We sell bank and verge machinery to contractors, councils and orchards through a dealer catalogue, and they keep asking for one thing: mowing steep banks with nobody on the machine. I want a remote-controlled crawler flail mower, about 100 a year. The operator stands clear with our 434 MHz handset. It has to work on banks up to 35 degrees, in grass and brush with stems up to 20 mm, without throwing stones forward. Give it at least 1.15 m of cut, adjustable from 25 to 75 mm high. The head should tilt 10 degrees each way with the ground, reach 200 mm below the tracks and lift clear of a 350 mm kerb. Customers will swap the head for other tools, so the lift must carry 544 kg at its tool plate.

It travels on a trailer with a 3.5 x 1.7 m bed. Keep it under 1.5 m tall for orchards, and under 1,800 kg. I need 6 km/h on the flat and four hours of mixed work before anyone refuels or recharges it. Electrics are 12 V. It carries two of our satellite antennas, 155 mm across with a 5/8-11 thread and a TNC lead, at least 1 m apart fore and aft so that it knows its heading.

A red button on the machine, or losing the radio, must stop everything. The air will be full of chaff, so whatever needs cleaning every day has to open without tools. Most of our dealers have a welder, a press and ordinary spanners. They should be able to repair it with those and with parts they can order anywhere.

**Design reasoning**

**What the bank asks for**

I start with the slope. At a cautious 1,600 kg, a 35° bank pulls back with 1,600 × 9.81 × sin 35° = 9.0 kN. Rolling resistance at a tenth of the load on the ground adds 1.3 kN, so the tracks must pull 10.3 kN. Sideways, the machine tips when its centre of gravity passes over the outer track edge, 685 mm from the middle. At 35° that happens with the centre at 685 / tan 35° = 980 mm, so heavy things go low.

The cutter sets the power. I allow about 20 kW per metre for brush, some 26 kW for a cut a little over the minimum. A battery would need about 25 kW × 4 h = 100 kWh. At 150 Wh/kg that is 670 kg, more than a third of the mass limit. A 42 kW three-cylinder diesel weighs 205 kg, and 38 litres of fuel at about 7.5 l/h lasts five hours.

**Engine and pumps in one line**

Each track must reverse on its own, and the rotor sits on a moving head, so the power goes by oil. Three pumps bolt to the flywheel housing in a row: a tandem pump for the tracks, one for the rotor and a gear pump for lift and flap. Engine and pumps together are 1,050 mm long. Set crosswise they don't fit the 946 mm between the track frames, and would have to stand above the tracks at 534 mm. I lay them lengthwise, with the crankshaft at 500 mm and the sump down in the tub.

The tub is S355 plate with 8 mm walls. Two 100 × 100 × 5 tubes run through it to the track frames. Half the machine's weight, 7.8 kN, acts 352 mm outside the wall on two tubes. Shared evenly, that is 1.4 kN m each and 25 MPa. With the head raised the front tube can carry all of it, 51 MPa, or about 150 MPa in a 3 g jolt.

At 100 a year I avoid castings and press tools. Frames, lift and head are laser-cut, folded and welded from plate and box tube, and a dealer can weld them too. The bush seats of lift and headstock are bored after welding. The hood is folded 2 mm sheet.

**Tracks that give way**

A 500 cm³ wheel motor drives each sprocket directly at a rated 1,500 N m. At the cord radius of 172 mm the pair pulls 2 × 1,500 / 0.172 = 17.4 kN, against the 10.3 kN needed. At 108 rpm the machine does 7.0 km/h. Each motor has a spring-applied brake that closes when pressure goes.

A stone between track and sprocket must not break anything, so the idler slides back 60 mm against a coil spring of 20 mm wire. In reverse, both runs of the track pull on the idler with 2 × 8.7 = 17.4 kN. The spring has 159 N/mm and is fitted 113 mm short, which gives 18 kN, only 3% more. The spring's tolerance can use that up, so each one must be shimmed to at least 18 kN for the idler to stay put at rated torque. On its stop the spring holds 27.5 kN at 700 MPa, where EN 13906 allows 720, and must be preset before fitting. A grease cylinder in the same line tensions the track.

**A head that follows the ground**

Two box arms on 30 mm pins carry the tool plate, 825 mm ahead of the pivot. A parallelogram would keep the head level when raised, but doubles the pins and bushes that wear. With single arms the head tips back 24° at the top, and its lowest edge still clears 400 mm.

The cylinders, 50 bore and 25 rod, pull to lift: 2 × 1,473 mm² × 16 MPa = 47 kN. Their lever is shortest at the bottom of the travel, 151 mm, which gives 7.1 kN m. The rated 544 kg needs 544 × 9.81 × 0.825 = 4.4 kN m. The rest carries the arms and lets the tool's centre of gravity lie about 0.4 m ahead of the plate. The 25 mm cylinder pins see about 150 MPa in bending, so they are 42CrMo4. Each 30 mm pivot pin takes about 23 kN through two bushes, 25 mm from their plates. That bends it to some 110 MPa, under a third of S355's yield. Springs beside the cylinders take part of the weight when the head floats.

For roll, the head turns on a 70 mm spigot in two flanged bronze bushes, ±14° to a pin in an arc slot. A 275 kg head hung 0.39 m ahead, in a 3 g jolt, bends the spigot to about 94 MPa. Two tension springs centre it. The right one has a shorter rod, because the drive makes that side heavier.

**Cutting without throwing**

Twenty-two pairs of flails at 58 mm pitch sweep 1,296 mm, and neighbouring pairs overlap by about 20 mm. At 3,000 rpm the tips run at 46 m/s. A 0.12 kg blade with its centre at 111 mm pulls 1.3 kN, so each pair swings on an M16 bolt. Both edges are sharpened, as the rotor reverses.

A motor straight on the rotor's end would stand 168 mm outside the side plate, near the ground. I put it inside the plate, 227 mm above the rotor, and drive through a banded three-rib belt. The guard then stands 100 mm out, and the belt can slip when the rotor jams. At 85 N m the belt pulls 85 / 0.07 = 1.2 kN. The rotor runs in spherical roller bearings, which forgive a welded casing that isn't quite true.

In front hang 52 strands of chain at 26 mm pitch. Every second link lies across, 24 mm wide, and leaves 2 mm to the next strand; beside the links on edge, openings 20 mm wide remain. Smaller stones fly through. Others pass below, as at the lowest setting the strands end 50 mm above the ground and the flails reach down to 18 mm. So two rows of chain must cover each other's openings, hang lower than the flails at every setting, and sit far enough forward to stay clear of them. At the highest setting that takes strands of over 312 mm, where these have 258 mm, and from the present rod they could swing some 20 mm into the flails. So the rods must first go forward, on a longer flap with deeper ears, before the strands can grow. A cylinder raises the flap they hang from by 50° for tall brush. That lets stones out forward, so a switch must stop the rotor unless the flap is down; tall brush must then push through the chains, which is to be tested. The switch's place on the longer flap, its cable across lift and roll joint, a plug at the couplers and an input on the driver board have to be worked out. The rear roller sets the height through five positions in its rows of bolt holes.

**Air, oil, wires and the stop**

The cooler stands at the back, with a rubber-sealed baffle round it so that hot air can't return to the fan. To clean it, pull two ball-lock pins, fold the rear guard down, open two latches and swing the door. The air filter has a clip-on lid. Its canister is 296 mm long, with only about 120 mm free behind it for drawing the element, so it lies in two hand-latched bands and tips up under the open engine cover. The pumps draw oil from the middle of the tank floor, which stays covered on a slope. Fuel leaves through the top of its tank from a swirl pot. The rotor hoses cross the lift joint to couplers on the lift, and from there the roll joint to the motor, each in a free loop. So the head comes off with six M16 bolts and its hoses.

Two relays in series feed every hydraulic coil and the engine's run input. The red button opens both, and the receiver's own stop contact opens one when the radio is lost. Either way the pumps centre, the brakes close and the engine stops. One antenna sits on the bonnet and one on the engine cover, 1.14 m apart.

**Putting it together**

The chassis is welded and coated first. Then come the lift, track gear and tracks, valves, engine, cooler and pumps, fuel tank and electronics tray, the finished head, and last the hood. All flail bolts have their heads toward the middle, so each can be drawn in place. Bearings, seals, belts, bolts and couplers are standard sizes.

**Check against the brief**

- Cut of 1.15 m: met, 1,296 mm. The tracks are 1,370 mm wide, so each flattens a 37 mm strip outside the cut.
- Height of 25 to 75 mm: met, 18 to 87 mm. From the second roller setting on, the skids must be set one hole shallower, or they carry the head.
- Tilt of 10°: met, 14°. Reach 200 mm down: met, 245 mm at the roller. Kerb of 350 mm: met with the head level, about 400 mm; rolled right over, its low side clears only about 260 mm. So the centring springs must be shown to level the raised head, or it needs a roll lock.
- 544 kg at the plate: met for cylinders and pins; the welded arms are to be proof-loaded.
- 35° bank: pull is met. Grip on wet grass, engine lubrication and side stability are to be tested. With the rotor at full power there is only enough left to climb at about 2 km/h.
- 20 mm stems: to be tested. Thrown stones: not met as drawn; to be tested with both changes to the flap.
- Trailer bed: met, 3,121 × 1,530 mm. Height: met, 1,277 mm at the beacon.
- 1,800 kg: met by estimate, 1,450 kg. The pieces may add up to 1,600 kg, so the first machine gets weighed.
- 6 km/h: met, 7.0 km/h. Four hours: five by estimate, to be tested.
- 12 V, handset band, antenna fit and spacing: met. Stop by button: met in the circuit, to be tested on the machine. Stop by lost radio: not yet safe, as one welded relay could defeat it; the receiver's contact must open both relays, and that is to be tested too.
- Daily cleaning without tools: met for the cooler, the engine bay and the air filter.
- Dealer repair: partly met. Bearings, seals, belt, bolts and couplers are standard, but flail blades, sprockets, recoil springs and the driver board come from us. A rewelded lift needs its bush seats bored, and a rewelded rotor needs a balancing machine. Catalogue flails must replace ours, with sweep and balance worked out again. A new recoil spring must be preset in a press and, at 18 kN, could kill if it slips. So the spare comes only preset and clamped between adjuster and seat by its rod and nut, and the dealer changes that unit whole, without loosening the nut. Will you stock these spring units, the sprockets, boards, lifts and rotors for exchange?
- 100 a year: the processes suit it; not costed.

Another weakness is still open. At the motors' peak of 1,800 N m in reverse, the track pulls 20.9 kN and the idler gives way by about 19 mm. A stiffer spring would cure that, but this one is already at 700 MPa on its stop. Before release, either the travel circuit's pressure must be limited to the rated 1,500 N m, or the track frame needs room for a spring of thicker wire.

**Flying stones and our own flails**

The model that follows still has the single, short row of chain, the free flap and our own flails. All three must change before its release.

design.py (build123d, millimetres) builds the pieces and their assembly, and ends with product, the parts list, where each made piece names the folder of its shop programs. Part 1 of 6:

FILE: design.py
"""Remote-controlled crawler flail mower. x runs to the rear, the left side is -y."""

import functools
import math

from build123d import *


LEFT, RIGHT = -1, 1
SIDES = (LEFT, RIGHT)
X, Y, Z = Vector(1, 0, 0), Vector(0, 1, 0), Vector(0, 0, 1)


def sin(angle):
    return math.sin(math.radians(angle))


def cos(angle):
    return math.cos(math.radians(angle))


def tan(angle):
    return math.tan(math.radians(angle))


def polar(radius, angle, centre=(0, 0)):
    return (centre[0] + radius * cos(angle), centre[1] + radius * sin(angle))


def ring_of(count, radius, centre=(0, 0), first=0):
    return [polar(radius, first + 360 * k / count, centre) for k in range(count)]


def grid(xs, ys):
    return [(x, y) for x in xs for y in ys]


# ---- Standard parts. Hexagon bolt ISO 4017: across flats, head. Lock nut ISO 7040: hexagon, whole height.
HEXAGON = {5: (8, 3.5), 6: (10, 4), 8: (13, 5.3), 10: (16, 6.4), 12: (18, 7.5), 16: (24, 10), 20: (30, 12.5)}
LOCK_NUT = {6: (5.2, 7), 10: (8.4, 11.4), 12: (10.8, 14.4), 16: (14.8, 19.6), 20: (18, 24)}
CAP_HEAD = {3: 5.5, 4: 7, 5: 8.5, 6: 10, 8: 13, 10: 16, 12: 18}  # ISO 4762
BUTTON_HEAD = {4: (7.6, 2.2), 6: (10.5, 3.3), 8: (14, 4.4)}  # ISO 7380
RIVET_NUT = {4: (6, 11, 6), 6: (9, 15, 8), 8: (11, 17, 9), 10: (13, 21, 12)}  # with flush head: hole, length, thread
CLEAR = {3: 3.4, 4: 4.5, 5: 5.5, 6: 6.6, 8: 9, 10: 11, 12: 13, 16: 17}
WHEEL_BEARING, WHEEL_SEAL = (30, 62, 16), (40, 62, 7)  # 6206-2RS C3; DIN 3760
IDLER_BEARING = (*WHEEL_BEARING[:2], 20)  # 22206 C3, packed with grease between the wheel seals
WHEEL_SEAT, AXLE_R = (WHEEL_BEARING[1] - 0.02) / 2, (WHEEL_BEARING[0] - 0.01) / 2  # the turning outer ring is pressed (N7), the inner one slides on (g6)
BUSH_GRIP, SEAL_GRIP = 0.05, 0.3  # bronze bushes (s6 in H7) and rubber-coated seals are so much over size
BUSH_BORE = 0.02  # what a bush's E6 bore is over size once pressed in (H8)
ROTOR_BEARING = (40, 80, 23)  # 22208 C3
ROTOR_SEAT, SEAT_R = (ROTOR_BEARING[1] + 0.02) / 2, (ROTOR_BEARING[0] + 0.025) / 2  # the outer ring slides (H7), the turning inner one is pressed (m6, ground)
END_PLAY, ROTOR_FLOAT = 0.5, 1  # at each end of rear roller and rotor, for the welded casing's width and for heat

# ---- Tracks. Widths are measured from the middle of a track.
TRACK_Y, TRACK_W, TRACK_LINKS = 560, 250, 55
LUG_H, CARCASS, CORD = 32, 20, 12  # the cords lie 12 under the running face
GUIDE_TOOTH = (16, 36, 28)  # inner flank, outer flank, height
TREAD_Z = LUG_H + CARCASS
ROLLER_R, ROLLER_WAIST, IDLER_R, SPROCKET_R = 68, 38, 148, 160
ROLLERS = [(255 + 240 * k, TREAD_Z + ROLLER_R) for k in range(5)]
TOP_ROLLER = (860, 407)
IDLER = (-62, TREAD_Z + IDLER_R)
SPROCKET, SPROCKET_TEETH, SPROCKET_T = (1368, 322), 15, 25
STUD_CLOCK = 20
STUDS, STUD_HOLE = ring_of(5, 70, first=STUD_CLOCK), 16.5  # wheel motor: five M16 studs on a 140 circle
MOTOR_BOLTS, MOTOR_BODY = ring_of(6, 110), 180
CHEEK_GAP, OUTER_CHEEK_T, INNER_CHEEK_T, COVER_T = 75, 10, 12, 3
CHEEK_TOP, CHEEK_FOOT = 285, 100
CHEEK_FRONT = [(740, CHEEK_TOP, 20), (-115, CHEEK_TOP, 35), (-115, CHEEK_FOOT, 20)]
OUTER_CHEEK = [*CHEEK_FRONT, (1150, CHEEK_FOOT, 10), (1215, 70, 30), (1265, 120, 30), (1160, 235, 10), (1150, 330, 200), (1195, 445, 4), (1000, 365, 5), (950, 440, 10), (825, 440, 10)]
INNER_CHEEK = [*CHEEK_FRONT, (1150, CHEEK_FOOT, 10), (1215, 70, 30), (1505, 250, 110), (1505, 460, 130), (825, 440, 10)]
TRACK_COVER = [(-118, CHEEK_TOP + 2, 35), (-118, CHEEK_FOOT - 2, 20), (1135, CHEEK_FOOT - 2, 10), (1135, 150, 60), (1010, CHEEK_TOP + 2, 60)]
COVER_SCREWS = [(205 + 258 * k, 250) for k in range(4)]
LASHING_PLATE = [(15, 175, 6), (65, 115, 6), (165, 125, 10), (205, 175, 10), (200, 228, 20), (65, 228, 6)]
LASHING_RING, LASHING_T, REAR_RING, REAR_RING_TILT = (135, 206), 10, (1124, 238), 40
ROOF_X, ROOF_RISE = (110, 725), 34
AXLE_FLATS, AXLE_END = 24, 8  # each end of a roller's axle has two flats, and stands so far into a notch of the cheek
YOKE_HALF, YOKE_H, YOKE_END, YOKE_T, YOKE_ROD = 64, 70, 100, 20, 530
RECOIL, TAKE_UP, LET_IN = 60, 35, 60  # the idler gives way against the spring; grease moves it out as the track stretches, or lets it in to fit one
RECOIL_Z, ADJUSTER_X, RECOIL_X, ADJUSTER_END = 228, 225, 255, 400  # the line of grease cylinder and spring; the cylinder's flange and end
GREASE_VALVE, GREASE_WINDOW = ((ADJUSTER_X + RECOIL_X) / 2, RECOIL_Z), 36  # behind the track's cover
BULKHEAD_X, BULKHEAD_T, RAIL_X, SEAT_BOLTS = 860, 15, (-105, 170), [(-50, 0), (50, 0)]
# The spring has 159 N/mm: 18 kN as fitted and 27.5 kN on its stop (700 MPa, static; EN 13906 allows 720). In reverse at rated torque the track pulls on the idler with 17.4 kN.
RECOIL_SPRING, SPRING_GUIDE = (100, 20, 20, 703), (50, 4)  # outside, wire, coils, free length; its guide tube
SPRING_SEAT_X = BULKHEAD_X - BULKHEAD_T
RECOIL_FITTED = SPRING_SEAT_X - RECOIL_X

# ---- Chassis
TUB_HALF, TUB_T, TAIL_T, TUB_Z, TUB_END = 200, 8, 12, 150, 1540
DECK_Z = 498
CROSS_TUBE, CROSS_X, CROSS_Z = (100, 100, 5), (440, 1090), 220
BRIDGE_L, BRIDGE_Z = 260, 208  # braces the wheel motor against the track's pull
TUB_NOSE = [(-155, TUB_Z), (-235, 230), (-235, 324)]
TUB_WALL = [(-235, 400, 15), (-235, 230), (-155, TUB_Z), (TUB_END, TUB_Z), (TUB_END, DECK_Z - 6), (600, DECK_Z - 6, 10), (500, 400, 30)]
HOSE_PORTS = [(640, 380), (1250, 380)]
DECK_PLAN = [(640, 196), (640, 300, 20), (690, 318), (730, 318), (1190, 358), (1195, 377), (TUB_END, 377, 15)]
ENGINE_BAY_END = 1300
OIL_TANK = [(100, 330), (100, 620), (-243, 620), (-268, 490), (-245, 330)]
OIL_TANK_HALF, OIL_FILLER, OIL_FILTER = 183, (-115, -95), (-115, 60)
SUCTION_Z, SUCTION_Y, OUTLET_L, OUTLET_THREAD = 370, (-75, 0, 75), 25, (42, 2, 18)
STRAINER_REACH, STRAINER_TAIL = 215, 70  # the pumps draw from the middle of the floor, which stays covered on any slope
BOSS_THREAD, BOSS_T, TAIL_L = (22, 1.5), 12, 40  # weld bosses for drain plugs and hose tails
OIL_DRAIN, FUEL_DRAIN, CASE_RETURNS = (-60, 0), (610, 160), [(-110, 435), (110, 435), (110, 490)]
HAND_HOLE, HAND_HOLE_Z, PAD_D, PAD_T, GASKET_T, LID_T, PAD_SCREWS = 110, 520, 146, 6, 2, 3, ring_of(6, 64, first=30)  # one in each tank
FILLER_THREAD, FILTER_PAD_T, FILTER_HOLES = (42, 2, 24), 10, [(0, -45), (0, 45)]  # diameter, pitch, length
GAUGE_SCREWS = [(-30, 570), (-30, 443)]  # level gauge with 127 centres
SHELF_Z, SHELF_SCREWS = 620, grid((120, 710), (-160, 160))
HOOP_X, HOOP_TUBE = 710, (40, 40, 3)
HOOP = [(296, DECK_Z), (296, 980), (213, 1071), (-213, 1071), (-296, 980)]
HOOP_TOP = HOOP[2][1] + HOOP_TUBE[0] / 2
PILLAR_HALF, PILLAR_SHOULDER, PILLAR_ROOF, PILLAR_TOP = 375, 1026, 273, 1137
PILLAR_FOOT_X, PILLAR_X, PILLAR_END, PILLAR_T = 1197, 1335, 1505, 3
PILLAR_LEAN = math.degrees(math.atan2(PILLAR_X - PILLAR_FOOT_X, PILLAR_SHOULDER - DECK_Z))
POST_TUBE, POST_L = (30, 30, 2), 490
TAB_HOLE = 25  # from a panel tab's welded end

# ---- Hood
SKIN, COVER_BEND = 2, 6
FRONT_WALL = (222, 7.6)  # half width at x = 0, and taper
REAR_WALL = (247, 5.4)
SPLIT_Z, SKIRT_Z = 838, 508
BONNET_X, BONNET_SHOULDER, BONNET_SLOPE = (-172, 686), (918, 987), 10
COVER_X, COVER_SHOULDER, COVER_SLOPE = (734, 1330), (989, 1026), 4.2
CHAMFER_RUN = 0.9  # how far the chamfers lean in for each millimetre of rise
NOSE_RAKE = 12
NOSE_FOOT_X = -241
FRONT_PANEL = [(-190, SPLIT_Z - 2, 3), (-234, 628, 3), (357, 628, 5), (457, SKIRT_Z, 5), (686, SKIRT_Z, 3), (686, SPLIT_Z - 2, 3)]
FILLER_OPENING, HOSE_ARCH = ((-92, 755), 130), ((525, 605), 108)
RECESS_X, RECESS_Z, RECESS_Y = (213, 503), 765, -210
HOOP_SCREW_Z = (752, 592)
FRONT_SCREWS = [(-182, 782), (-205, 675), (390, 622), *grid([HOOP_X - HOOP_TUBE[0] / 2 - TAB_HOLE - 0.55], HOOP_SCREW_Z)]
REAR_PANEL = [(734, SPLIT_Z - 6, 3), (734, SKIRT_Z, 3), (1194, SKIRT_Z, 3), (1323, 1003, 2), (1030, SPLIT_Z - 6, 130)]
REAR_SCREWS = [*grid([HOOP_X + HOOP_TUBE[0] / 2 + TAB_HOLE - 0.7], HOOP_SCREW_Z), (970, DECK_Z + TAB_HOLE - 0.1)]
POST_SCREW_Z = (637, 897)
CHEVRON_ROWS, CHEVRON_X, CHEVRON_PITCH = ((795, 7), (713, 6), (631, 5)), 785, 30
GRILLE, GRILLE_R, GRILLE_PITCH = (1078, 632), 90, 25.5
GILLS = [[(1090, 815), (1228, 885), (1228, 907), (1090, 820)], [(1088, 782), (1205, 830), (1205, 848), (1088, 787)], [(1083, 745), (1182, 777), (1182, 795), (1083, 750)]]
VENT_W, VENT_PITCH, EXHAUST_X, VENT_X = 16, 42, 48, 58
SCREEN_T, SCREEN_HOLE, SCREEN_SPAN, SCREEN_RIVETS = 1.5, 4.2, (26, 174), ((38, 162), (120, 130))  # behind the left vents: along the shoulder; then up the chamfer and down the side
TRIM, TRIM_GRIP, BONNET_SCREW = (12, 6, 2.5), 0.2, (360, 944)  # edge trim: height, width, crown; its lips' squeeze
DOOR_X, DOOR_Z, DOOR_RANGE = (1509, 1568), 505, 100
HINGE_W, HINGE_PIN = 70, 7
ANTENNA_GROMMET, ROOF_GROMMET, SHELF_GROMMET = (14, 8), (24, 17), (56, 49)  # hole, bore
ANTENNA_LEAD, ROOF_LEADS, SHELF_LEADS = -64, (1440, -60), (600, -205)  # where they sit
BONNET_HINGE_Y, COVER_HINGE_Y, DOOR_FITTING_Z = 95, 172, (638, 965)
LEAF_SCREWS, STRAP_SCREWS = grid((-22, 22), (-22,)), grid((-14, 14), (36,))
LATCH_X, LATCH_SCREWS, KEEPER_SCREWS = 8, [(0, -24), (0, -86)], [(0, 22), (0, 34)]
LATCH_PIVOT, LATCH_RANGE = (-72, 8), 60
STRUT_Y, STRUT_L, STRUT_STROKE, STRUT_EYE = -175, 290, 70, (20, 10)  # gas struts; eye: outside, width
STRUT_FEET, STRUT_DROP, STRUT_LUG_T = [(HOOP_X + s * 35, 990) for s in SIDES], 25, 8
LAMP_Y, LAMP_UP, LAMP_SCREW = 109, 42, 38
ANTENNA_D, ANTENNA_AT = 155, (825, 283)  # along each cover from its hinge
CONTROLS = {"display": (298, 804), "knob": (295, 880), "socket": (392, 853), "key": (409, 803), "stop": (467, 804)}  # 22 mm holes, IEC 60947-5-1
PILOT_LAMPS = [(454, 850), (358, 798), (429, 850)]
GUARD_Y, GUARD_TUBE, RUNG_TUBE = 358, (25, 25, 2), (20, 20, 2)
GUARD = [(TUB_END + 8, 425), (1722, 551), (1722, 1046), (1598, 1190)]
RUNG_Z, TOP_RUNG = range(577, 1037, 153), (1614, 1171.5)
GUARD_HINGE, GUARD_TAIL, GUARD_RANGE = 36, 14, 90  # the guard folds down to free the door: its hinge along the strut
GUARD_LUG_T, GUARD_GAP, GUARD_STOP = 6, 26, (22, 16, 6)  # stop bar: from the hinge, length, thickness
GUARD_PINS, GUARD_PIN_D, AERIAL = [(TOP_RUNG[0], s * 110) for s in SIDES], 8, (1575, -62)
GUARD_BOLTS = grid((-150, 150), (400, 450))
BEACON_Z, BEACON_T, BEACON, BEACON_SPACERS, LIGHT_SCREWS = 1182, 5, (1494, 0), [*grid((1435,), (-118, 118)), *grid((1482,), (-182, 182))], [(1400, -100), (1400, 100)]

# ---- Engine bay
CRANK_Z, FLYWHEEL_X, FAN_Z = 500, 740, 790
MOUNT_D, MOUNT_H, MOUNT_STUD = 60, 40, 20
ENGINE_FEET, COOLER_FEET = grid((850, 1170), (-245, 245)), grid((1350, 1465), (-310, 310))
MANIFOLD_Z, CAN_Y = 815, 215
FILTER_SCREWS, SILENCER_SCREWS = grid((790, 1130), (-170,)), grid((835, 1215), (170,))
SAE_A, SAE_B = (106.4, 82.55, 15.9, 10), (146, 101.6, 22.2, 12)  # J744 two-bolt flanges: centres, pilot, spline, screw
PUMP_L, PUMP_FLANGES = (250, 160, 95), (SAE_B, SAE_B, SAE_A)
PUMP_PORTS = ([(-140, -50), (-80, -50), (-110, 5)], [(-85, 45), (-45, 45)], [(-60, 32)])
PUMP_SUCTION = ((-120, 30, -55), (-50, -30, -55), (-50, 0, -35))
PUMP_DRAINS = ([(-200, -30), (-40, -35), (-40, 35)], [(-25, 30)], [])
COOLER_PORTS = (600, 720, 900)  # oil, charge air, water
COOLER_BACK, COOLER_WINDOW, COOLANT_CAP = 1496, (-258, 258, 560, 1028), (1298, 50)  # the cap lies under the engine cover
BAFFLE_SCREWS, BAFFLE_LIP, BAFFLE_SEAL_T = grid((-269, 269), (600, 800, 1000)), 20, 3
SHIELD_Y, SHIELD_GAP, SHIELD_Z = (75, 210), 10, (635, 865)
VALVE_AT, VALVE_SCREWS, VALVE_PORTS = (245, 0), grid((-80, 80), (-100, 100)), range(-100, 101, 40)
VALVE_RAIL_T = 12
BATTERY, BATTERY_X, STRAP_Y, FRAME_T = (175, 242, 190), 66, 146, 6  # L2 case
FUEL_X, FUEL_Y, FUEL_TOP, FUEL_FILLER = (195, 670), (-130, 215), 870, (255, 130)  # 38 litres
FUEL_PICKUP, PICKUP_TAILS = (sum(FUEL_X) / 2, sum(FUEL_Y) / 2), [(45, s * 11, 9) for s in SIDES]  # feed and return
TRAY_Z, TRAY_T, TRAY_POSTS = 895, 5, grid((345, 645), (-105, 190))
BOX_AT, BOX, BOX_SCREWS = (495, -45), (180, 130, 50), grid((-100, 100), (-40, 40))
BOARD, BOARD_SCREWS, BOARD_Z = (150, 100, 1.6), grid((-70, 70), (-45, 45)), 10
PLUG_X, PLUG_Y, PLUG_H = (-58, -42, -23, -1, 23, 51), -31, 10  # the board's row of Micro-Fit 3.0 headers, no two of one size
LID_SCREWS = grid((-84, 84), (-59, 59))
RECEIVER_AT, NAVIGATOR_AT, FUSES_AT = (425, 125), (570, 140), (570, 55)

# ---- Lift
PIVOT, PIVOT_D = (330, 265), 30
LIFT_RANGE = (-14, 24)
RAM_Y, RAM_BASE, RAM_EYE, RAM_PIN = 285, (375, 442), (-215, 358), 25
LIFT_BARREL, LIFT_PORTS, FLAP_BARREL, FLAP_PORTS = 60, (70, 335), 50, (67, 331)
LIFT_PISTON, LIFT_STROKE, FLAP_PISTON, FLAP_STROKE = 297, (-75.5, 39.5), 338, (-69.5, 0.5)  # the strokes end the ranges
PORT_H, ROD_END_L, ELBOW, HOSE_END_L = 32, 90, (60, 28), 52  # elbow: reach, height
ROD_THREAD = (20, 35)  # M20x1.5 in the rod ends
ARM_IN, ARM_OUT, ARM_T = 248, 312, 10
TOOL_X, TOOL_T, HITCH, HITCH_TUBE = -495, 15, (-448, 359), (35, 8)
WEB_X, WEB_Z = (-330, 280), (222, 302)
BEAM_TUBE, BEAM_AT = (60, 100, 4), (-370, 265)
COUPLER_X, COUPLER_FOOT, COUPLERS = -345, 330, grid((255, 310), (505, 455))  # M24x1.5 bulkhead ends, ISO 8434-1 16S
ARM = [(-120, 215, 0), (*PIVOT, 46), (-120, 318, 0), (*RAM_EYE, 38), (-290, COUPLER_FOOT, 0), (-385, COUPLER_FOOT, 0), (*HITCH, 31)]
RAM_PIN_L, RAM_NECK = 119, 10.4  # the neck at the pin's end takes the relief spring or its chain
RELIEF_Y, RELIEF_SPRING = ARM_IN + RAM_PIN_L - RAM_NECK / 2, (56, 10, 28)  # outside, wire, coils
# Each spring has 37 N/mm and 400 N of initial tension: 3.3 kN as drawn, 0.5 kN right up and 4.8 kN right down. The pair takes 1.1 kN m, three tenths of head and arms.
PIN_KEEPER, PIVOT_FLAT, RAM_FLAT, RAM_FLAT_L = (12, 30, 6), 16, 14.5, 8  # a welded block beside a flat keeps each pin from turning
RELIEF_CHAIN = (9, 17, 45)  # wire, inside width, pitch
HEADSTOCK_T, HEADSTOCK_BOLTS = 20, grid((-190, 190), (200, 255, 310))
ROLL_Z, ROLL_RANGE = 265, 14
ROLL_D, ROLL_ROOT, ROLL_PILOT, ROLL_STOP, SPIGOT_BOLTS = 70, 90, 50, (90, 40), ring_of(2, 18)  # stop: radius, pin
HOUSING_X = (-557, -445)
DISC_X, DISC_R = -575, 132
SPRING_X, SPRING_ARM, SPRING_LUG = -650, (235, 410), (655, 258)
CENTRING_SPRING = (52, 8, 21)  # outside, wire, coils

# ---- Flail head
HEAD_HALF, SIDE_T, CASING_T = 682, 8, 4
ROTOR, ROTOR_TUBE, ROTOR_HALF = (-945, 165), (100, 8), 636  # tube
STATIONS, STATION_PITCH, FLAIL_R = 22, 58, 82
BLADE_W, BLADE_T, BLADE_KNEE, BLADE_LEG, BLADE_BEND, BLADE_BEVEL = 40, 5, 28, 50, 45, 35
STATION_TURN = 3 * 360 / (STATIONS // 2)  # the second half lies opposite the first: neither force nor couple is left
STUB_SCREWS = ring_of(4, 33, first=45)
BEARING_Y, INNER_SEAL, OUTER_SEAL, GREASE_ANGLE, WEAR_RING_T = 672, (48, 80, 8), (35, 52, 7), 225, 12  # seals: DIN 3760
SKIRT_D, SKIRT_GAP, SKIRT_LAP = 110, 1.5, 8  # each housing reaches over the tube's end, so that nothing winds onto the seal
BALANCE_WEIGHT = (64, 70, 12)  # radius, angle, thickness: 92 g
HOUSING_SCREWS, RING_SCREWS = ring_of(4, 66), [polar(106, a) for a in (0, 180, -42)]
PULLEY_R, PULLEY_Y, BELT_CENTRES, BELT_ANGLE = 145.5 / 2, 720, 284, 53  # SPA 140, three grooves
STUB_D, STUB_KEY, MOTOR_D, MOTOR_KEY = 35, (10, 8, 5), 25, (8, 7, 4)  # DIN 6885: width, height, depth in the shaft
DRIVE_BOLTS, BELT_SLACK, BELT_TAKE_UP = grid((-40, 40), (-56, 56)), 25, 20  # the motor slides so far in to fit a belt, and so far out
MOTOR_PLATE = (-85, 59, -72, 72)  # it keeps the slots shut behind the pulley while the belt is taken up
TENSION_BLOCK_X, TENSION_SCREW = MOTOR_PLATE[0] - 40, 70
GUARD_OUTLINE = [(-100, -60), (-32, -123), (300, -110), (392, -60), (392, 60), (300, 110), (-32, 123), (-100, 60)]  # along the belt
GUARD_POSTS, GUARD_FACE_Y, GUARD_DEPTH = [(-22, -103), (-22, 103), (374, -54), (374, 54)], 790, 91
GUARD_VENTS, VENT_OVAL, PERFORATION = (37, 254), (165, 118), (7, 11.5)
CASE_TOP, CASE_R, CASE_FOOT = (-712, 412), 125, (-1085, 327)
SEAM, DECK_SLOPE, DECK_L = (-1163, 320), 4.8, 299  # the flap's seam, and the casing's top behind it
BEAM_REAR, BEAM_TOP, REAR_TUBE = -628, 220, (50, 50, 4)
SEAM_TUBE, FLAP_TUBE_HALF = (50, 30, 3), 240  # under the hinges
SLOPE_FOOT, SLOPE_GAP = (-668, 224), 2.5
SIDE_LOWER = [(-1340, 305, 3), (-1340, 80, 15), (-1130, 26, 40), (-622, 26, 20)]
LEFT_SIDE = [*SIDE_LOWER, (-622, 212, 4), (-665, 236, 20), (-810, 310, 40), (-912, 394, 4), (-1020, 333, 20)]
SKID_PIVOT, SKID_T = (-645, 50), 6
SKID_TOP = [(-660, 9, 0), (-642, 48, 36), (-822, 345, -310), (-1128, 168, 20), (-1150, 255, -66), (-1280, 212, 68)]
SHOE, SHOE_Y, SHOE_W, SHOE_R = [(-628, 9), (-1120, 9), (-1333, 58), (-1368, 126)], 683, 40, 24
# Two rows of holes: radius, angles of the bolted holes, of the skid's free ones and of the side plate's. Each of five heights takes two bolts or three.
SKID_ROWS = ((640, (3.4, 5.7), (10.3, 12.6, 14.9, 17.2), ()), (486, (0.6,), (7.5, 12.1), (2.9,)))
SIDE_HOLES = [(-1012, 275), (-1084, 198)]
BROW, BROW_W = [(-1110, 215), (-1012, 254), (-858, 246), (-772, 192)], 42
HEAD_ROLLER, HEAD_ROLLER_TUBE, HEAD_ROLLER_HALF = (-712, 58), (114.3, 5), 666
ROLLER_BOLTS = [(-797, 141), (-775, 101), (-852, 58), (-824, 54)]
ROLLER_STEPS, ROLLER_STEP, ROLLER_WAY = 5, 18, 55  # rows of holes in the brackets lower the roller, for a cut of 18, 36, 53, 70 or 87
TOWER_Z, TOWER_FRONT, TOWER_REAR = 335, (-838.8, 335), (-632, 200)
TOWER_BACK_T, NUT_PLATE_T = 20, 10
LIFTING_EYE = (272, 280)  # along the casing's top, and across
FLAP_L, FLAP_T, FLAP_RANGE, HINGE_UP, HINGE_Y = 222, 5, 50, 50, (205, 660)
STRANDS, STRAND_PITCH, STRAND_LINKS, CHAIN, CHAIN_ROD = 52, 26, 6, (6, 12, 42), (-197, 8)  # DIN 763: wire, inside width, pitch
FLAP_EYE, FLAP_BASE, FLAP_PIN, EYE_GAP, BASE_GAP = (-1341, 388), (-630, 412), 20, 38, 56
BRACKET_BOLTS, FLAP_BRACKET, TOWER_BRACKET = grid((-45, 0, 45), (-65, 65)), -116, -758
LINK_BITE = 0.8  # a length of chain is drawn as one body
CURTAIN_BOLTS = [(k * 310, 195) for k in range(-2, 3)]


# ======================================================================== sketches and features

def rounded_face(points):
    """A flat face through corners; a corner's last number beyond its coordinates is its radius."""
    flat = not isinstance(points[0], Vector) and not isinstance(points[0][0], Vector)
    corners = [(Vector(*p[:2]), p[2] if len(p) > 2 else 0) if flat else (p, 0) if isinstance(p, Vector) else p for p in points]
    ends, edges = [], []
    for k, (p, radius) in enumerate(corners):
        a, b = (corners[k - 1][0] - p).normalized(), (corners[(k + 1) % len(corners)][0] - p).normalized()
        half = math.acos(max(-1, min(1, a.dot(b)))) / 2
        run = radius / math.tan(half)
        ends.append((p + a * run, p + (a + b).normalized() * (radius / math.sin(half) - radius) if radius else None, p + b * run))
    for k, (start, middle, end) in enumerate(ends):
        if middle is not None:
            edges.append(Edge.make_three_point_arc(start, middle, end))
        if (ends[(k + 1) % len(ends)][0] - end).length > 1e-5:
            edges.append(Edge.make_line(end, ends[(k + 1) % len(ends)][0]))
    face = Face(Wire(edges))
    return -face if flat and face.normal_at().Z < 0 else face


def outline(points, mode=Mode.ADD):
    add(rounded_face(points), mode=mode)


def wrap(circles):
    """The edges of a line drawn anticlockwise round circles (x, y, r); a negative r is a hollow."""
    ways = []
    for (x0, y0, r0), (x1, y1, r1) in zip(circles, circles[1:] + circles[:1]):
        ways.append(math.degrees(math.atan2(y1 - y0, x1 - x0) - math.asin((r1 - r0) / math.hypot(x1 - x0, y1 - y0))) - 90)
    edges = []
    for k, (x, y, r) in enumerate(circles):
        turn = (ways[k] - ways[k - 1]) % 360 - 360 * (r < 0)
        if r and 1e-3 < abs(turn) < 359.9:
            edges.append(Edge.make_three_point_arc(*(polar(r, ways[k - 1] + turn * f, (x, y)) for f in (0, 0.5, 1))))
        following = circles[(k + 1) % len(circles)]
        edges.append(Edge.make_line(polar(r, ways[k], (x, y)), polar(following[2], ways[k], following[:2])))
    return edges


def around(circles, mode=Mode.ADD):
    add(Face(Wire(wrap(circles))), mode=mode)


def holes(d, points):
    with Locations(*points):
        Circle(d / 2, mode=Mode.SUBTRACT)


def slots(length, width, points, angle=0):
    with Locations(*points):
        SlotOverall(length, width, rotation=angle, mode=Mode.SUBTRACT)


def box_outline(x0, x1, y0, y1, radius=0, mode=Mode.ADD):
    outline([(x0, y0, radius), (x1, y0, radius), (x1, y1, radius), (x0, y1, radius)], mode)


def both_sides(half):
    """An outline that is symmetric about the X axis, from its upper half."""
    return [*half, *((p[0], -p[1], *p[2:]) for p in reversed(half))]


def shifted(points, by):
    return [(x + by[0], y + by[1]) for x, y in points]


def block(x0, x1, y0, y1, z0, z1, radius=0, mode=Mode.ADD):
    add(Solid.extrude(rounded_face([(x0, y0, radius), (x1, y0, radius), (x1, y1, radius), (x0, y1, radius)]), Z * (z1 - z0)).translate(Z * z0), mode=mode)


def boss(d, start, way, length, mode=Mode.ADD):
    add(Solid.make_cylinder(d / 2, length, Plane(start, z_dir=way)), mode=mode)


def drill(d, start, way, depth):
    boss(d, start, way, depth, Mode.SUBTRACT)


def hex_boss(flats, z0, z1):
    add(Solid.extrude(rounded_face(ring_of(6, flats / math.sqrt(3))), Z * (z1 - z0)).translate(Z * z0))


def chamfered(profile):
    """A turned profile (r, z, chamfer) with its chamfers drawn."""
    out = []
    for k, p in enumerate(profile):
        if len(p) == 2:
            out.append(tuple(p))
            continue
        for q in (profile[k - 1], profile[(k + 1) % len(profile)]):
            f = p[2] / math.dist(p[:2], q[:2])
            out.append((p[0] + (q[0] - p[0]) * f, p[1] + (q[1] - p[1]) * f))
    return out


def spun(profile, plane=Plane.XY, mode=Mode.ADD):
    """Revolves a profile (r, z, chamfer) about the plane's normal."""
    face = rounded_face([Vector(r, 0, z) for r, z in chamfered(profile)])
    add(Solid.revolve(face, 360, Axis.Z).transform_shape(plane.reverse_transform), mode=mode)


def sleeve(bore, outside, length, edge=0.5, z=0):
    return [(bore / 2, z, edge), (outside / 2, z, edge), (outside / 2, z + length, edge), (bore / 2, z + length, edge)]


def tapped_end(d, z, depth, way):
    """The profile of a tapped hole in the end face at z, from the axis outward; way is 1 for the upper end."""
    core = (d - {8: 1.2, 10: 1.5, 12: 1.8, 16: 2}[d]) / 2
    return [(0, z - way * (depth + 7 + core * tan(31))), (core, z - way * (depth + 7)), (core, z - way * depth), (d / 2, z - way * depth), (d / 2, z)]


def folded(facets, thickness, radius, inward):
    """Bent sheet from the corners of its flat faces. Each facet shares an edge with the one before; the metal lies toward inward."""
    corners = [[(Vector(*p[:3]), p[3] if len(p) > 3 else 0) for p in facet] for facet in facets]
    drawn = [[p for p, _ in facet] for facet in corners]
    normals, bends = [], []
    for facet in drawn:
        normals.append(sum((p.cross(q) for p, q in zip(facet, facet[1:] + facet[:1])), Vector()).normalized())
    into = [normals[0] * math.copysign(1, normals[0].dot(Vector(inward)))]
    for k in range(len(drawn) - 1):
        ways, sides = [], []
        for own, other in ((k, k + 1), (k + 1, k)):
            count = len(drawn[own])
            shared = [any((p - q).length < 1e-4 for q in drawn[other]) for p in drawn[own]]
            i = next(i for i in range(count) if shared[i] and shared[(i + 1) % count])
            along = (drawn[own][(i + 1) % count] - drawn[own][i]).normalized()
            ways.append(normals[own].cross(along))
            sides.append((own, i, count))
        angle = 180 - ways[0].get_angle(ways[1])
        axis = ways[1].cross(ways[0]).normalized()
        convex = ways[1].dot(into[k]) > 0
        into.append(into[k].rotate(Axis((0, 0, 0), axis), angle))
        reach = radius + thickness * convex
        spans = []
        for (own, i, count), way in zip(sides, ways):
            span = []
            for end, beyond in ((i, i - 1), ((i + 1) % count, (i + 2) % count)):
                edge = drawn[own][beyond] - drawn[own][end]
                moved = corners[own][end][0] + edge * (reach * tan(angle / 2) / edge.dot(way))
                corners[own][end] = (moved, 0)
                span.append(moved)
            spans.append(sorted(span, key=axis.dot))
        first = spans[0][0]
        low, high = max(axis.dot(s[0]) for s in spans), min(axis.dot(s[1]) for s in spans)
        a, b = (first + axis * (v - axis.dot(first)) for v in (low, high))
        section = rounded_face([a, b, b + into[k] * thickness, a + into[k] * thickness])
        bends.append(Solid.revolve(section, angle, Axis(a + into[k] * (reach if convex else -reach), axis)))
    flats = [Solid.extrude(rounded_face(facet), way * thickness) for facet, way in zip(corners, into)]
    add(flats[0].fuse(*flats[1:], *bends, tol=1e-4))


def bent_strip(path, z0, z1, thickness, radius, side):
    """A strip from z0 to z1, bent along a path in XY; its metal lies left (1) or right (-1) of the path."""
    facets = [[(*a, z0), (*b, z0), (*b, z1), (*a, z1)] for a, b in zip(path, path[1:])]
    folded(facets, thickness, radius, Z.cross(Vector(*path[1]) - Vector(*path[0])) * side)


def box_tube(section, length, start=0, end=0):
    """Box tube along X from 0, with its mitres."""
    w, h, wall = section
    with BuildPart() as tube:
        with BuildSketch(Plane.YZ.offset(-w)):
            RectangleRounded(w, h, 2 * wall)
            RectangleRounded(w - 2 * wall, h - 2 * wall, wall, mode=Mode.SUBTRACT)
        extrude(amount=length + 2 * w)
        split(bisect_by=Plane((0, 0, 0), z_dir=(1, -tan(start), 0)), keep=Keep.TOP)
        split(bisect_by=Plane((length, 0, 0), z_dir=(1, -tan(end), 0)), keep=Keep.BOTTOM)
    return tube.part


def heading(a, b):
    return math.degrees(math.atan2(b[1] - a[1], b[0] - a[0]))


def mitred(path, k):
    """Length and both mitres of the k-th tube of a frame."""
    turns = [0, *((heading(b, c) - heading(a, b) + 180) % 360 - 180 for a, b, c in zip(path, path[1:], path[2:])), 0]
    return math.dist(path[k], path[k + 1]), turns[k] / 2, -turns[k + 1] / 2


def chain_link(size, place):
    """One link in the XY plane of place, from the inside of one end at the origin along X."""
    wire, width, pitch = size
    r = (width + wire) / 2
    ends = [Solid.make_torus(r, wire / 2, Plane((x, 0, 0), x_dir=Y * way), major_angle=180) for x, way in ((width / 2, 1), (pitch - width / 2, -1))]
    shanks = [Solid.make_cylinder(wire / 2, pitch - width, Plane((width / 2, y, 0), x_dir=Y * math.copysign(1, y), z_dir=X)) for y in (-r, r)]
    skin = [f for s in ends + shanks for f in s.faces() if f.geom_type != GeomType.PLANE]
    return Solid(Shell(skin)).fix().moved(place)


def chain_reach(size, count):
    """From the inside of the first link to the middle of the last one's end."""
    return count * (size[2] + LINK_BITE) - LINK_BITE + size[0] / 2


def chain(size, count, place=Location(), first=0):
    """Links that lie in each other, every second one on edge."""
    step = size[2] + LINK_BITE
    return [chain_link(size, place * Pos(k * step, 0, 0) * Rot(90 * ((k + first) % 2), 0, 0)) for k in range(count)]


def tension_spring(size, length, pins):
    """Close-wound spring along Z, with a full loop at each end that bears on a pin at z = 0 and z = length."""
    # Its coils are drawn as rings
    outside, wire, coils = size
    r, loop = (outside - wire) / 2, 15
    pitch = (length - 2 * (loop + 12)) / coils
    z0 = (length - coils * pitch) / 2
    with BuildPart() as spring:
        with BuildSketch(Plane.XZ):
            with Locations(*[(r, z0 + (k + 0.5) * pitch) for k in range(coils)]):
                RegularPolygon(wire / 2, 6)
            box_outline(r - wire / 5, r + wire / 5, z0 + pitch / 2, z0 + (coils - 0.5) * pitch)
        revolve(axis=Axis.Z)
        for end, way, pin in zip((0, length), (1, -1), pins):
            centre = end + way * (loop - wire / 2 - pin / 2 - 0.1)
            add(Solid.make_torus(loop, wire / 2, Plane((0, 0, centre), x_dir=X, z_dir=Y)))
            reach = z0 + pitch / 2 - abs(centre - end) - loop
            boss(wire * 0.8, (0, 0, centre + way * loop), Z * way, max(reach, 0.5))
            boss(wire * 0.7, (0, 0, end + way * (z0 + pitch / 2)), X, r)
    return spring.part


# ======================================================================== places

def at(point, way, x_way=None):
    return Location(Plane(point, x_dir=x_way, z_dir=way))


def upright(y0, y1):
    """For a plate that is drawn in x and z and fills y0 to y1."""
    return Location(Plane.XZ.offset(-max(y0, y1)))


def pair(y, thickness):
    return [upright(s * y, s * (y + thickness)) for s in SIDES]


def across(x):
    """For a plate that is drawn in y and z and stands behind x."""
    return Location(Plane.YZ.offset(x))


def outward(point, y, side, way=1):
    """At (x, z) and y from the middle, with +Z toward that side."""
    return at((point[0], side * y, point[1]), Y * (side * way), X)


def on_sides(points, y, way=1):
    return [outward(p, y, s, way) for s in SIDES for p in points]


def on_tracks(points, half):
    """Both ends of axles through (x, z): outer, then inner."""
    return [outward(p, TRACK_Y + end * half, s, end) for s in SIDES for p in points for end in (1, -1)]


def leg(path, k):
    return Pos(*path[k]) * Rot(0, 0, heading(path[k], path[k + 1]))


def half_width(wall, x):
    return wall[0] + x * tan(wall[1])


def skin(wall, side, x, z, depth=0):
    """On the hood's side, +Z outward and +Y up."""
    out = Vector(-sin(wall[1]), side * cos(wall[1]), 0)
    return at(Vector(x, side * half_width(wall, x), z) - out * depth, out, Z.cross(out))


def panel_place(wall, side):
    along = Vector(cos(wall[1]), side * sin(wall[1]), 0)
    return at((0, side * wall[0], 0), along.cross(Z), along) * Pos(0, 0, -SKIN * (side == LEFT))


def laid_on(wall, points):
    return [(p[0] / cos(wall[1]), *p[1:]) for p in points]


def facet_plane(a, b, toward):
    """From a along the edge to b, with +Y toward the third point."""
    a, b, toward = Vector(a), Vector(b), Vector(toward)
    return Plane(a, x_dir=b - a, z_dir=(b - a).cross(toward - a))


def cover_top(x, way, slope):
    """On a cover's top at its hinge: +Y runs away from the hoop."""
    return Pos(x, 0, HOOP_TOP + HINGE_PIN) * Rot(0, 0, -90 * way) * Rot(slope, 0, 0) * Pos(0, 0, -HINGE_PIN)


def cover_edges(wall, xs, shoulders, top, side, rake=0):
    """Shoulder and roof edge of a cover at its two ends."""
    shoulder = [Vector(x, side * half_width(wall, x), z) for x, z in zip(xs, shoulders)]
    lean, roof = Vector(0, -side * CHAMFER_RUN, 1), Plane(top)
    front, rear = (p + lean * ((roof.origin - p).dot(roof.z_dir) / lean.dot(roof.z_dir)) for p in shoulder)
    face = Vector(cos(rake), 0, -sin(rake))
    return shoulder, [front + (rear - front) * ((shoulder[0] - front).dot(face) / (rear - front).dot(face)), rear]


BONNET_TOP = cover_top(HOOP_X - 22, -1, -BONNET_SLOPE)
COVER_TOP = cover_top(HOOP_X + 22, 1, COVER_SLOPE)
COVER_AXES = [(HOOP_X + s * 22, HOOP_TOP + HINGE_PIN) for s in SIDES]
BONNET_EDGES = {s: cover_edges(FRONT_WALL, BONNET_X, BONNET_SHOULDER, BONNET_TOP, s, NOSE_RAKE) for s in SIDES}
COVER_EDGES = {s: cover_edges(REAR_WALL, COVER_X, COVER_SHOULDER, COVER_TOP, s) for s in SIDES}
BONNET_CHIN_X = BONNET_X[0] - (BONNET_SHOULDER[0] - SPLIT_Z - 2) * tan(NOSE_RAKE)
BONNET_NOSE = at((BONNET_CHIN_X - 0.1, 0, SPLIT_Z + 2), (-cos(NOSE_RAKE), 0, sin(NOSE_RAKE)), -Y)
CASING_TOP = Pos(SEAM[0], 0, SEAM[1]) * Rot(0, -DECK_SLOPE, 0)
SLOPE_HEAD = polar(DECK_L, DECK_SLOPE, SEAM)
SLOPE_ANGLE = heading(SLOPE_HEAD, SLOPE_FOOT)
FLAP_AXIS = polar(HINGE_UP, 90 + DECK_SLOPE, SEAM)
DRIVE = polar(BELT_CENTRES, BELT_ANGLE, ROTOR)
HEAD_OUT = HEAD_HALF + SIDE_T
BELT_LINE = Pos(*ROTOR) * Rot(0, 0, BELT_ANGLE)
RAM_L, FLAP_RAM_L = math.dist(RAM_BASE, RAM_EYE), math.dist(FLAP_BASE, FLAP_EYE)


def on_belt(points):
    return [polar(b, BELT_ANGLE + 90, polar(a, BELT_ANGLE, ROTOR)) for a, b in points]


def skid_holes(which):
    return [polar(row[0], 180 - a, SKID_PIVOT) for row in SKID_ROWS for a in row[which]]


def slope_z(x):
    return SLOPE_HEAD[1] + (x - SLOPE_HEAD[0]) * tan(SLOPE_ANGLE)


def post_screw(z):
    """A rear panel's screw ahead of the pillar's slanted edge."""
    return (PILLAR_FOOT_X + (z - DECK_Z) * tan(PILLAR_LEAN) - (TAB_HOLE + 0.35) / cos(PILLAR_LEAN), z)


def latch_places(keeper):
    """Bonnet, engine cover and door: on the seam, +Y toward the keeper."""
    places = [skin(FRONT_WALL, s, LATCH_X, SPLIT_Z) for s in SIDES]
    for s in SIDES:
        if keeper:
            shoulder, roof = COVER_EDGES[s]
            up = (roof[1] - shoulder[1]).normalized()
            along = up.cross((shoulder[0] - shoulder[1]).cross(up)).normalized()
            foot = shoulder[1]
        else:
            along, up = -X, Vector(0, s * (PILLAR_ROOF - PILLAR_HALF), PILLAR_TOP - PILLAR_SHOULDER).normalized()
            foot = Vector(COVER_X[1], s * PILLAR_HALF, PILLAR_SHOULDER)
        out = along.cross(up).normalized() * s
        places.append(at(foot + up * 62, out, along.cross(out)) * Pos(0, -1.2 * keeper, 0))
    return places + [at((DOOR_X[0] - 2, -PILLAR_HALF, z), -Y, -Z) for z in DOOR_FITTING_Z]


def hinge_places(strap):
    """Two hinges each for bonnet, engine cover and door: +Y toward the strap."""
    tops = (BONNET_TOP, COVER_TOP) if strap else (cover_top(HOOP_X - 22, -1, 0), cover_top(HOOP_X + 22, 1, 0))
    places = [top * Pos(s * y, 0, 0) for top, y in zip(tops, (BONNET_HINGE_Y, COVER_HINGE_Y)) for s in SIDES]
    return places + [at((DOOR_X[0] - 2, PILLAR_HALF, z), Y, Z) for z in DOOR_FITTING_Z]


DOOR_AXIS = (DOOR_X[0] - 2, PILLAR_HALF + HINGE_PIN)


def guard_frame(angle):
    """At the guard's hinge, with +X along its strut when it is folded down so far."""
    rise = heading(*GUARD[:2])
    return Pos(*polar(GUARD_HINGE, rise, GUARD[0])) * Rot(0, 0, rise - angle)


GUARD_AXIS = tuple(guard_frame(0).position)[:2]
GUARD_STOPS = [guard_frame(angle) * Pos(GUARD_STOP[0], s * (GUARD_TUBE[0] + GUARD_STOP[2]) / 2) for angle, s in ((0, 1), (GUARD_RANGE, -1))]


def spots(places, points, z=0):
    return [place * Pos(*p, z) for place in places for p in points]


def pierce(d, places, depth=8):
    add([Solid.make_cylinder(d / 2, depth + 1, Plane(place).offset(-depth)) for place in places], mode=Mode.SUBTRACT)


# ======================================================================== fasteners and bearings

@functools.cache
def hex_bolt(d, length):
    flats, height = HEXAGON[d]
    with BuildPart() as bolt:
        hex_boss(flats, 0, height)
        spun([(0, 0), (flats * 0.6, 0), (flats * 0.6, height - flats * 0.08), (flats * 0.49, height), (0, height)], mode=Mode.INTERSECT)
        spun([(0, -length), (d / 2, -length, 0.6), (d / 2, 0), (0, 0)])
    return bolt.part


@functools.cache
def socket_screw(d, length, button=False):
    across_head, height = BUTTON_HEAD[d] if button else (CAP_HEAD[d], d)
    r = across_head / 2
    head = [(r, 0), (r, height * 0.15), (r * 0.88, height * 0.45), (r * 0.45, height)] if button else [(r, 0), (r, height, d / 10)]
    with BuildPart() as screw:
        spun([(0, -length), (d / 2, -length, min(0.6, d / 8)), (d / 2, 0), *head, (0, height)])
        with BuildSketch(Plane.XY.offset(height)):
            RegularPolygon(d * (0.3 if button else 0.4), 6, major_radius=False)
        extrude(amount=-height * 0.55, mode=Mode.SUBTRACT)
    return screw.part


@functools.cache
def lock_nut(d):
    flats, (body, height) = HEXAGON[d][0], LOCK_NUT[d]
    with BuildPart() as nut:
        hex_boss(flats, 0, body)
        spun([(0, body), (flats * 0.47, body), (flats * 0.4, height), (0, height)])
        drill(d, (0, 0, 0), Z, height)
    return nut.part


def turned(profile):
    with BuildPart() as piece:
        with BuildSketch(Plane.XZ):
            outline(chamfered(profile))
        revolve(axis=Axis.Z)
    return piece.part


def thin_nut(d, flats, height):
    with BuildPart() as nut:
        hex_boss(flats, 0, height)
        drill(d, (0, 0, 0), Z, height)
    return nut.part


def rivet_nut(d):
    """Its face is z = 0; the bulge behind the sheet is left off"""
    hole, length, threaded = RIVET_NUT[d]
    return turned([(d / 2 + 0.3, 0), (hole / 2, 0), (hole / 2, -length, 0.3), (d / 2, -length), (d / 2, threaded - length), (d / 2 + 0.3, threaded - length)])


def solid_rivet(d, grip):
    r, head, height = d / 2, d * 0.875, d * 0.6
    dome = (head ** 2 + height ** 2) / (2 * height)
    with BuildPart() as rivet:
        with BuildSketch(Plane.XZ):
            with BuildLine():
                RadiusArc((0, height), (head, 0), dome)
                Polyline((head, 0), (r, 0), (r, -grip), (head, -grip))
                RadiusArc((head, -grip), (0, -grip - height), dome)
                Line((0, -grip - height), (0, height))
            make_face()
        revolve(axis=Axis.Z)
    return rivet.part


def grommet(size, sheet):
    hole, bore = (d / 2 for d in size)
    return turned([(bore, 2, 0.5), (hole + 3, 2, 1), (hole + 3, 0), (hole, 0), (hole, -sheet), (hole + 1, -sheet), (hole - 1, -sheet - 3), (bore, -sheet - 3, 0.5)])


def shaft_seal(size):
    return turned(sleeve(size[0], size[1] + SEAL_GRIP, size[2]))


def bearing_ring(size, outer):
    bore, outside, width = size
    race = bore + (outside - bore) * 0.32
    return turned(sleeve(race + 0.2, outside, width) if outer else sleeve(bore, race, width))


def spherical_ring(size, outer):
    """The rollers are drawn as part of the inner ring"""
    bore, outside, width = size
    race = outside / 2 - 5 + 0.1 * outer
    rim, back = math.sqrt(race ** 2 - width ** 2 / 4), (outside if outer else bore) / 2
    with BuildPart() as ring:
        with BuildSketch(Plane.XZ):
            with BuildLine():
                ThreePointArc((rim, 0), (race, width / 2), (rim, width))
                Polyline(chamfered([(rim, width), (back, width, 1), (back, 0, 1), (rim, 0)]))
            make_face()
        revolve(axis=Axis.Z)
    return ring.part


def washer(bore, outside, thickness):
    with BuildPart() as disc:
        with BuildSketch():
            Circle(outside / 2)
            holes(bore, [(0, 0)])
        extrude(amount=thickness)
    return disc.part


def flat_bar(length, width, thickness):
    with BuildPart() as bar:
        with BuildSketch():
            box_outline(0, length, -width / 2, width / 2)
        extrude(amount=thickness)
    return bar.part


# ======================================================================== tracks

def wheel_profile(half, seat, outside):
    """A wheel with a bearing seat in each end, from its outside at z > 0."""
    r = WHEEL_SEAT
    upper = [*outside, (r, half, 1), (r, seat), (r - 4, seat, 0.5)]
    return [*upper, *((p[0], -p[1], *p[2:]) for p in reversed(upper))]


def axle_profile(half, shoulder):
    upper = [(17.5, shoulder, 0.5), (AXLE_R, shoulder), (AXLE_R, half, 1), *reversed(tapped_end(16, half, 30, 1))]
    return [*upper, *((p[0], -p[1], *p[2:]) for p in reversed(upper))]


COLLAR_L = 11
ROLLER_SEAT, IDLER_SEAT = CHEEK_GAP - COLLAR_L - WHEEL_BEARING[2], YOKE_HALF - COLLAR_L - IDLER_BEARING[2]

TRACK_ROLLER = wheel_profile(CHEEK_GAP - 2, ROLLER_SEAT, [(ROLLER_WAIST, 40), (ROLLER_R, 40), (ROLLER_R, CHEEK_GAP - 2, 2)])
IDLER_HUB = wheel_profile(YOKE_HALF - 2, IDLER_SEAT, [(48, YOKE_HALF - 2, 1.5)])
ROLLER_AXLE, IDLER_AXLE = axle_profile(CHEEK_GAP + AXLE_END, ROLLER_SEAT), axle_profile(YOKE_HALF, IDLER_SEAT)
AXLE_SHOULDER = CHEEK_GAP - 1
DUST_COLLAR = sleeve(WHEEL_BEARING[0] + 0.05, WHEEL_SEAL[0], COLLAR_L, 0.8)  # the seal's lips run on it
TRACK_WHEELS = [(*IDLER, IDLER_R), (*ROLLERS[-1], ROLLER_R), (*SPROCKET, SPROCKET_R), (*TOP_ROLLER, ROLLER_R)]


def make_track_roller():
    return turned(TRACK_ROLLER)


def make_roller_axle():
    with BuildPart() as axle:
        spun(ROLLER_AXLE)
        for s, end in grid(SIDES, SIDES):
            block(s * AXLE_FLATS / 2, s * 20, -20, 20, *sorted((end * AXLE_SHOULDER, end * (CHEEK_GAP + AXLE_END))), mode=Mode.SUBTRACT)
    return axle.part


def make_idler_hub():
    return turned(IDLER_HUB)


def make_idler_axle():
    return turned(IDLER_AXLE)


def make_dust_collar():
    return turned(DUST_COLLAR)


def make_axle_washer():
    return washer(CLEAR[16], 54, 6)


def make_idler_disc():
    with BuildPart() as disc:
        with BuildSketch():
            Circle(IDLER_R)
            holes(96.4, [(0, 0)])
            holes(55, ring_of(6, 96))
        extrude(amount=25)
    return disc.part


def make_yoke_bar():
    with BuildPart() as bar:
        with BuildSketch():
            outline([(-40, -YOKE_H / 2, 15), (YOKE_END - IDLER[0], -YOKE_H / 2), (YOKE_END - IDLER[0], YOKE_H / 2), (-40, YOKE_H / 2, 15)])
            holes(CLEAR[16], [(0, 0)])
        extrude(amount=10)
    return bar.part


def make_yoke_plate():
    rise = RECOIL_Z - IDLER[1]
    half = [(YOKE_HALF + 10, -YOKE_H / 2), (YOKE_HALF + 10, YOKE_H / 2), (52, YOKE_H / 2), (30, rise + 30, 10)]
    with BuildPart() as plate:
        with BuildSketch():
            outline([*half, *((-p[0], *p[1:]) for p in reversed(half))])
            holes(20, [(0, rise)])
        extrude(amount=YOKE_T)
    return plate.part


ADJUSTER_L, ADJUSTER_ROD, ADJUSTER_TAP = ADJUSTER_END - ADJUSTER_X, 40, 30
ADJUSTER_PISTON = ADJUSTER_L - ADJUSTER_TAP - 10 - LET_IN


def make_adjuster_barrel():
    """Grease cylinder along Z; the spring bears on its flange, which has the valve on the +X side."""
    flange, r = RECOIL_X - ADJUSTER_X, RECOIL_SPRING[0] / 2
    with BuildPart() as barrel:
        spun([(0, 0), (r, 0, 1), (r, flange, 1), (26, flange), (26, ADJUSTER_L, 2), (0, ADJUSTER_L)])
        boss(19, (r - 2, 0, flange / 2), X, 12)
        boss(6.5, (r + 10, 0, flange / 2), X, 10)
        drill(ADJUSTER_ROD, (0, 0, 0), Z, ADJUSTER_PISTON + LET_IN)
        drill(20, (0, 0, ADJUSTER_L), -Z, ADJUSTER_TAP)
    return barrel.part


def make_adjuster_rod():
    face = YOKE_END + YOKE_T - ADJUSTER_X
    return turned([(0, face - YOKE_T), (10, face - YOKE_T, 0.6), (10, face), (ADJUSTER_ROD / 2, face, 1), (ADJUSTER_ROD / 2, ADJUSTER_PISTON, 1), (0, ADJUSTER_PISTON)])


def make_spring_guide():
    """Keeps the spring straight; the grease cylinder meets its end before the coils close."""
    return washer(SPRING_GUIDE[0] - 2 * SPRING_GUIDE[1], SPRING_GUIDE[0], SPRING_SEAT_X - ADJUSTER_END - RECOIL)


def make_spring_seat():
    with BuildPart() as plate:
        with BuildSketch():
            RectangleRounded(2 * YOKE_HALF - 2, RECOIL_SPRING[0] + 1, 20)
            holes(21, [(0, 0)])
            holes(10, SEAT_BOLTS)
        extrude(amount=BULKHEAD_T)
    return plate.part


def make_yoke_rail():
    return flat_bar(RAIL_X[1] - RAIL_X[0], 20, 10)


def make_spring_bulkhead():
    with BuildPart() as plate:
        with BuildSketch():
            box_outline(-CHEEK_GAP, CHEEK_GAP, -70, 60)
            holes(44, [(0, 0)])  # the nut passes as the idler gives way
            holes(CLEAR[10], SEAT_BOLTS)
        extrude(amount=BULKHEAD_T)
    return plate.part


def make_recoil_spring():
    return washer(RECOIL_SPRING[0] - 2 * RECOIL_SPRING[1], RECOIL_SPRING[0], RECOIL_FITTED)


def axle_notch():
    """Opens toward -Y with a lead-in; the axle bears on its round end."""
    half, r = AXLE_FLATS / 2 + 0.15, WHEEL_BEARING[0] / 2
    flank = [(half, math.sqrt(r * r - half * half)), (half, -14), (half + 3, -22), (half + 3, -60)]
    corners = [*((-x, y) for x, y in flank), *reversed(flank)]
    return Face(Wire([Edge.make_three_point_arc(corners[-1], (0, r), corners[0]), *(Edge.make_line(a, b) for a, b in zip(corners, corners[1:]))]))


def cheek(shape, thickness, outer):
    with BuildPart() as plate:
        with BuildSketch():
            outline(shape)
            add([Pos(*p) * Rot(0, 0, 180 * (p == TOP_ROLLER)) * axle_notch() for p in [*ROLLERS, TOP_ROLLER]], mode=Mode.SUBTRACT)
            slots(2 * (RECOIL + 18), 34, [IDLER])  # for the idler's bolts, open to the front
            if outer:
                holes(8, COVER_SCREWS)
                holes(GREASE_WINDOW, [GREASE_VALVE])
            else:
                holes(MOTOR_BODY + 0.5, [SPROCKET])
                holes(12, shifted(MOTOR_BOLTS, SPROCKET))
        extrude(amount=thickness)
    return plate.part


def make_outer_cheek():
    return cheek(OUTER_CHEEK, OUTER_CHEEK_T, True)


def make_inner_cheek():
    return cheek(INNER_CHEEK, INNER_CHEEK_T, False)


def make_track_roof():
    with BuildPart() as roof:
        bent_strip([(-CHEEK_GAP, 0), (0, ROOF_RISE), (CHEEK_GAP, 0)], *ROOF_X, 4, 6, 1)
    return roof.part


def make_track_cover():
    with BuildPart() as cover:
        with BuildSketch():
            outline(TRACK_COVER)
            slots(118, 58, shifted(ROLLERS[:4], (0, -30)), 90)
            holes(CLEAR[8], COVER_SCREWS)
            slots(34, 26, [IDLER])
            add(Face(rounded_face(LASHING_PLATE).outer_wire().offset_2d(1)), mode=Mode.SUBTRACT)
        extrude(amount=COVER_T)
    return cover.part


def make_lashing_plate():
    with BuildPart() as plate:
        with BuildSketch():
            outline(LASHING_PLATE)
        extrude(amount=LASHING_T)
    return plate.part


def make_lashing_ring():
    with BuildPart() as eye:
        with BuildSketch():
            outline([(-42, 0), (42, 0), (42, 44, 30), (-42, 44, 30)])
            slots(58, 19, [(0, 21.5)])
        extrude(amount=12)
    return eye.part


def track_line(depth):
    return Wire(wrap([(x, z, r + depth) for x, z, r in TRACK_WHEELS]))


@functools.cache
def track_stations():
    """The cord line, its pitch, and how far along it lies the link window at the sprocket's rear."""
    cord = wrap([(x, z, r + CORD) for x, z, r in TRACK_WHEELS])
    return cord, sum(e.length for e in cord) / TRACK_LINKS, sum(e.length for e in cord[:4]) + cord[4].length / 2
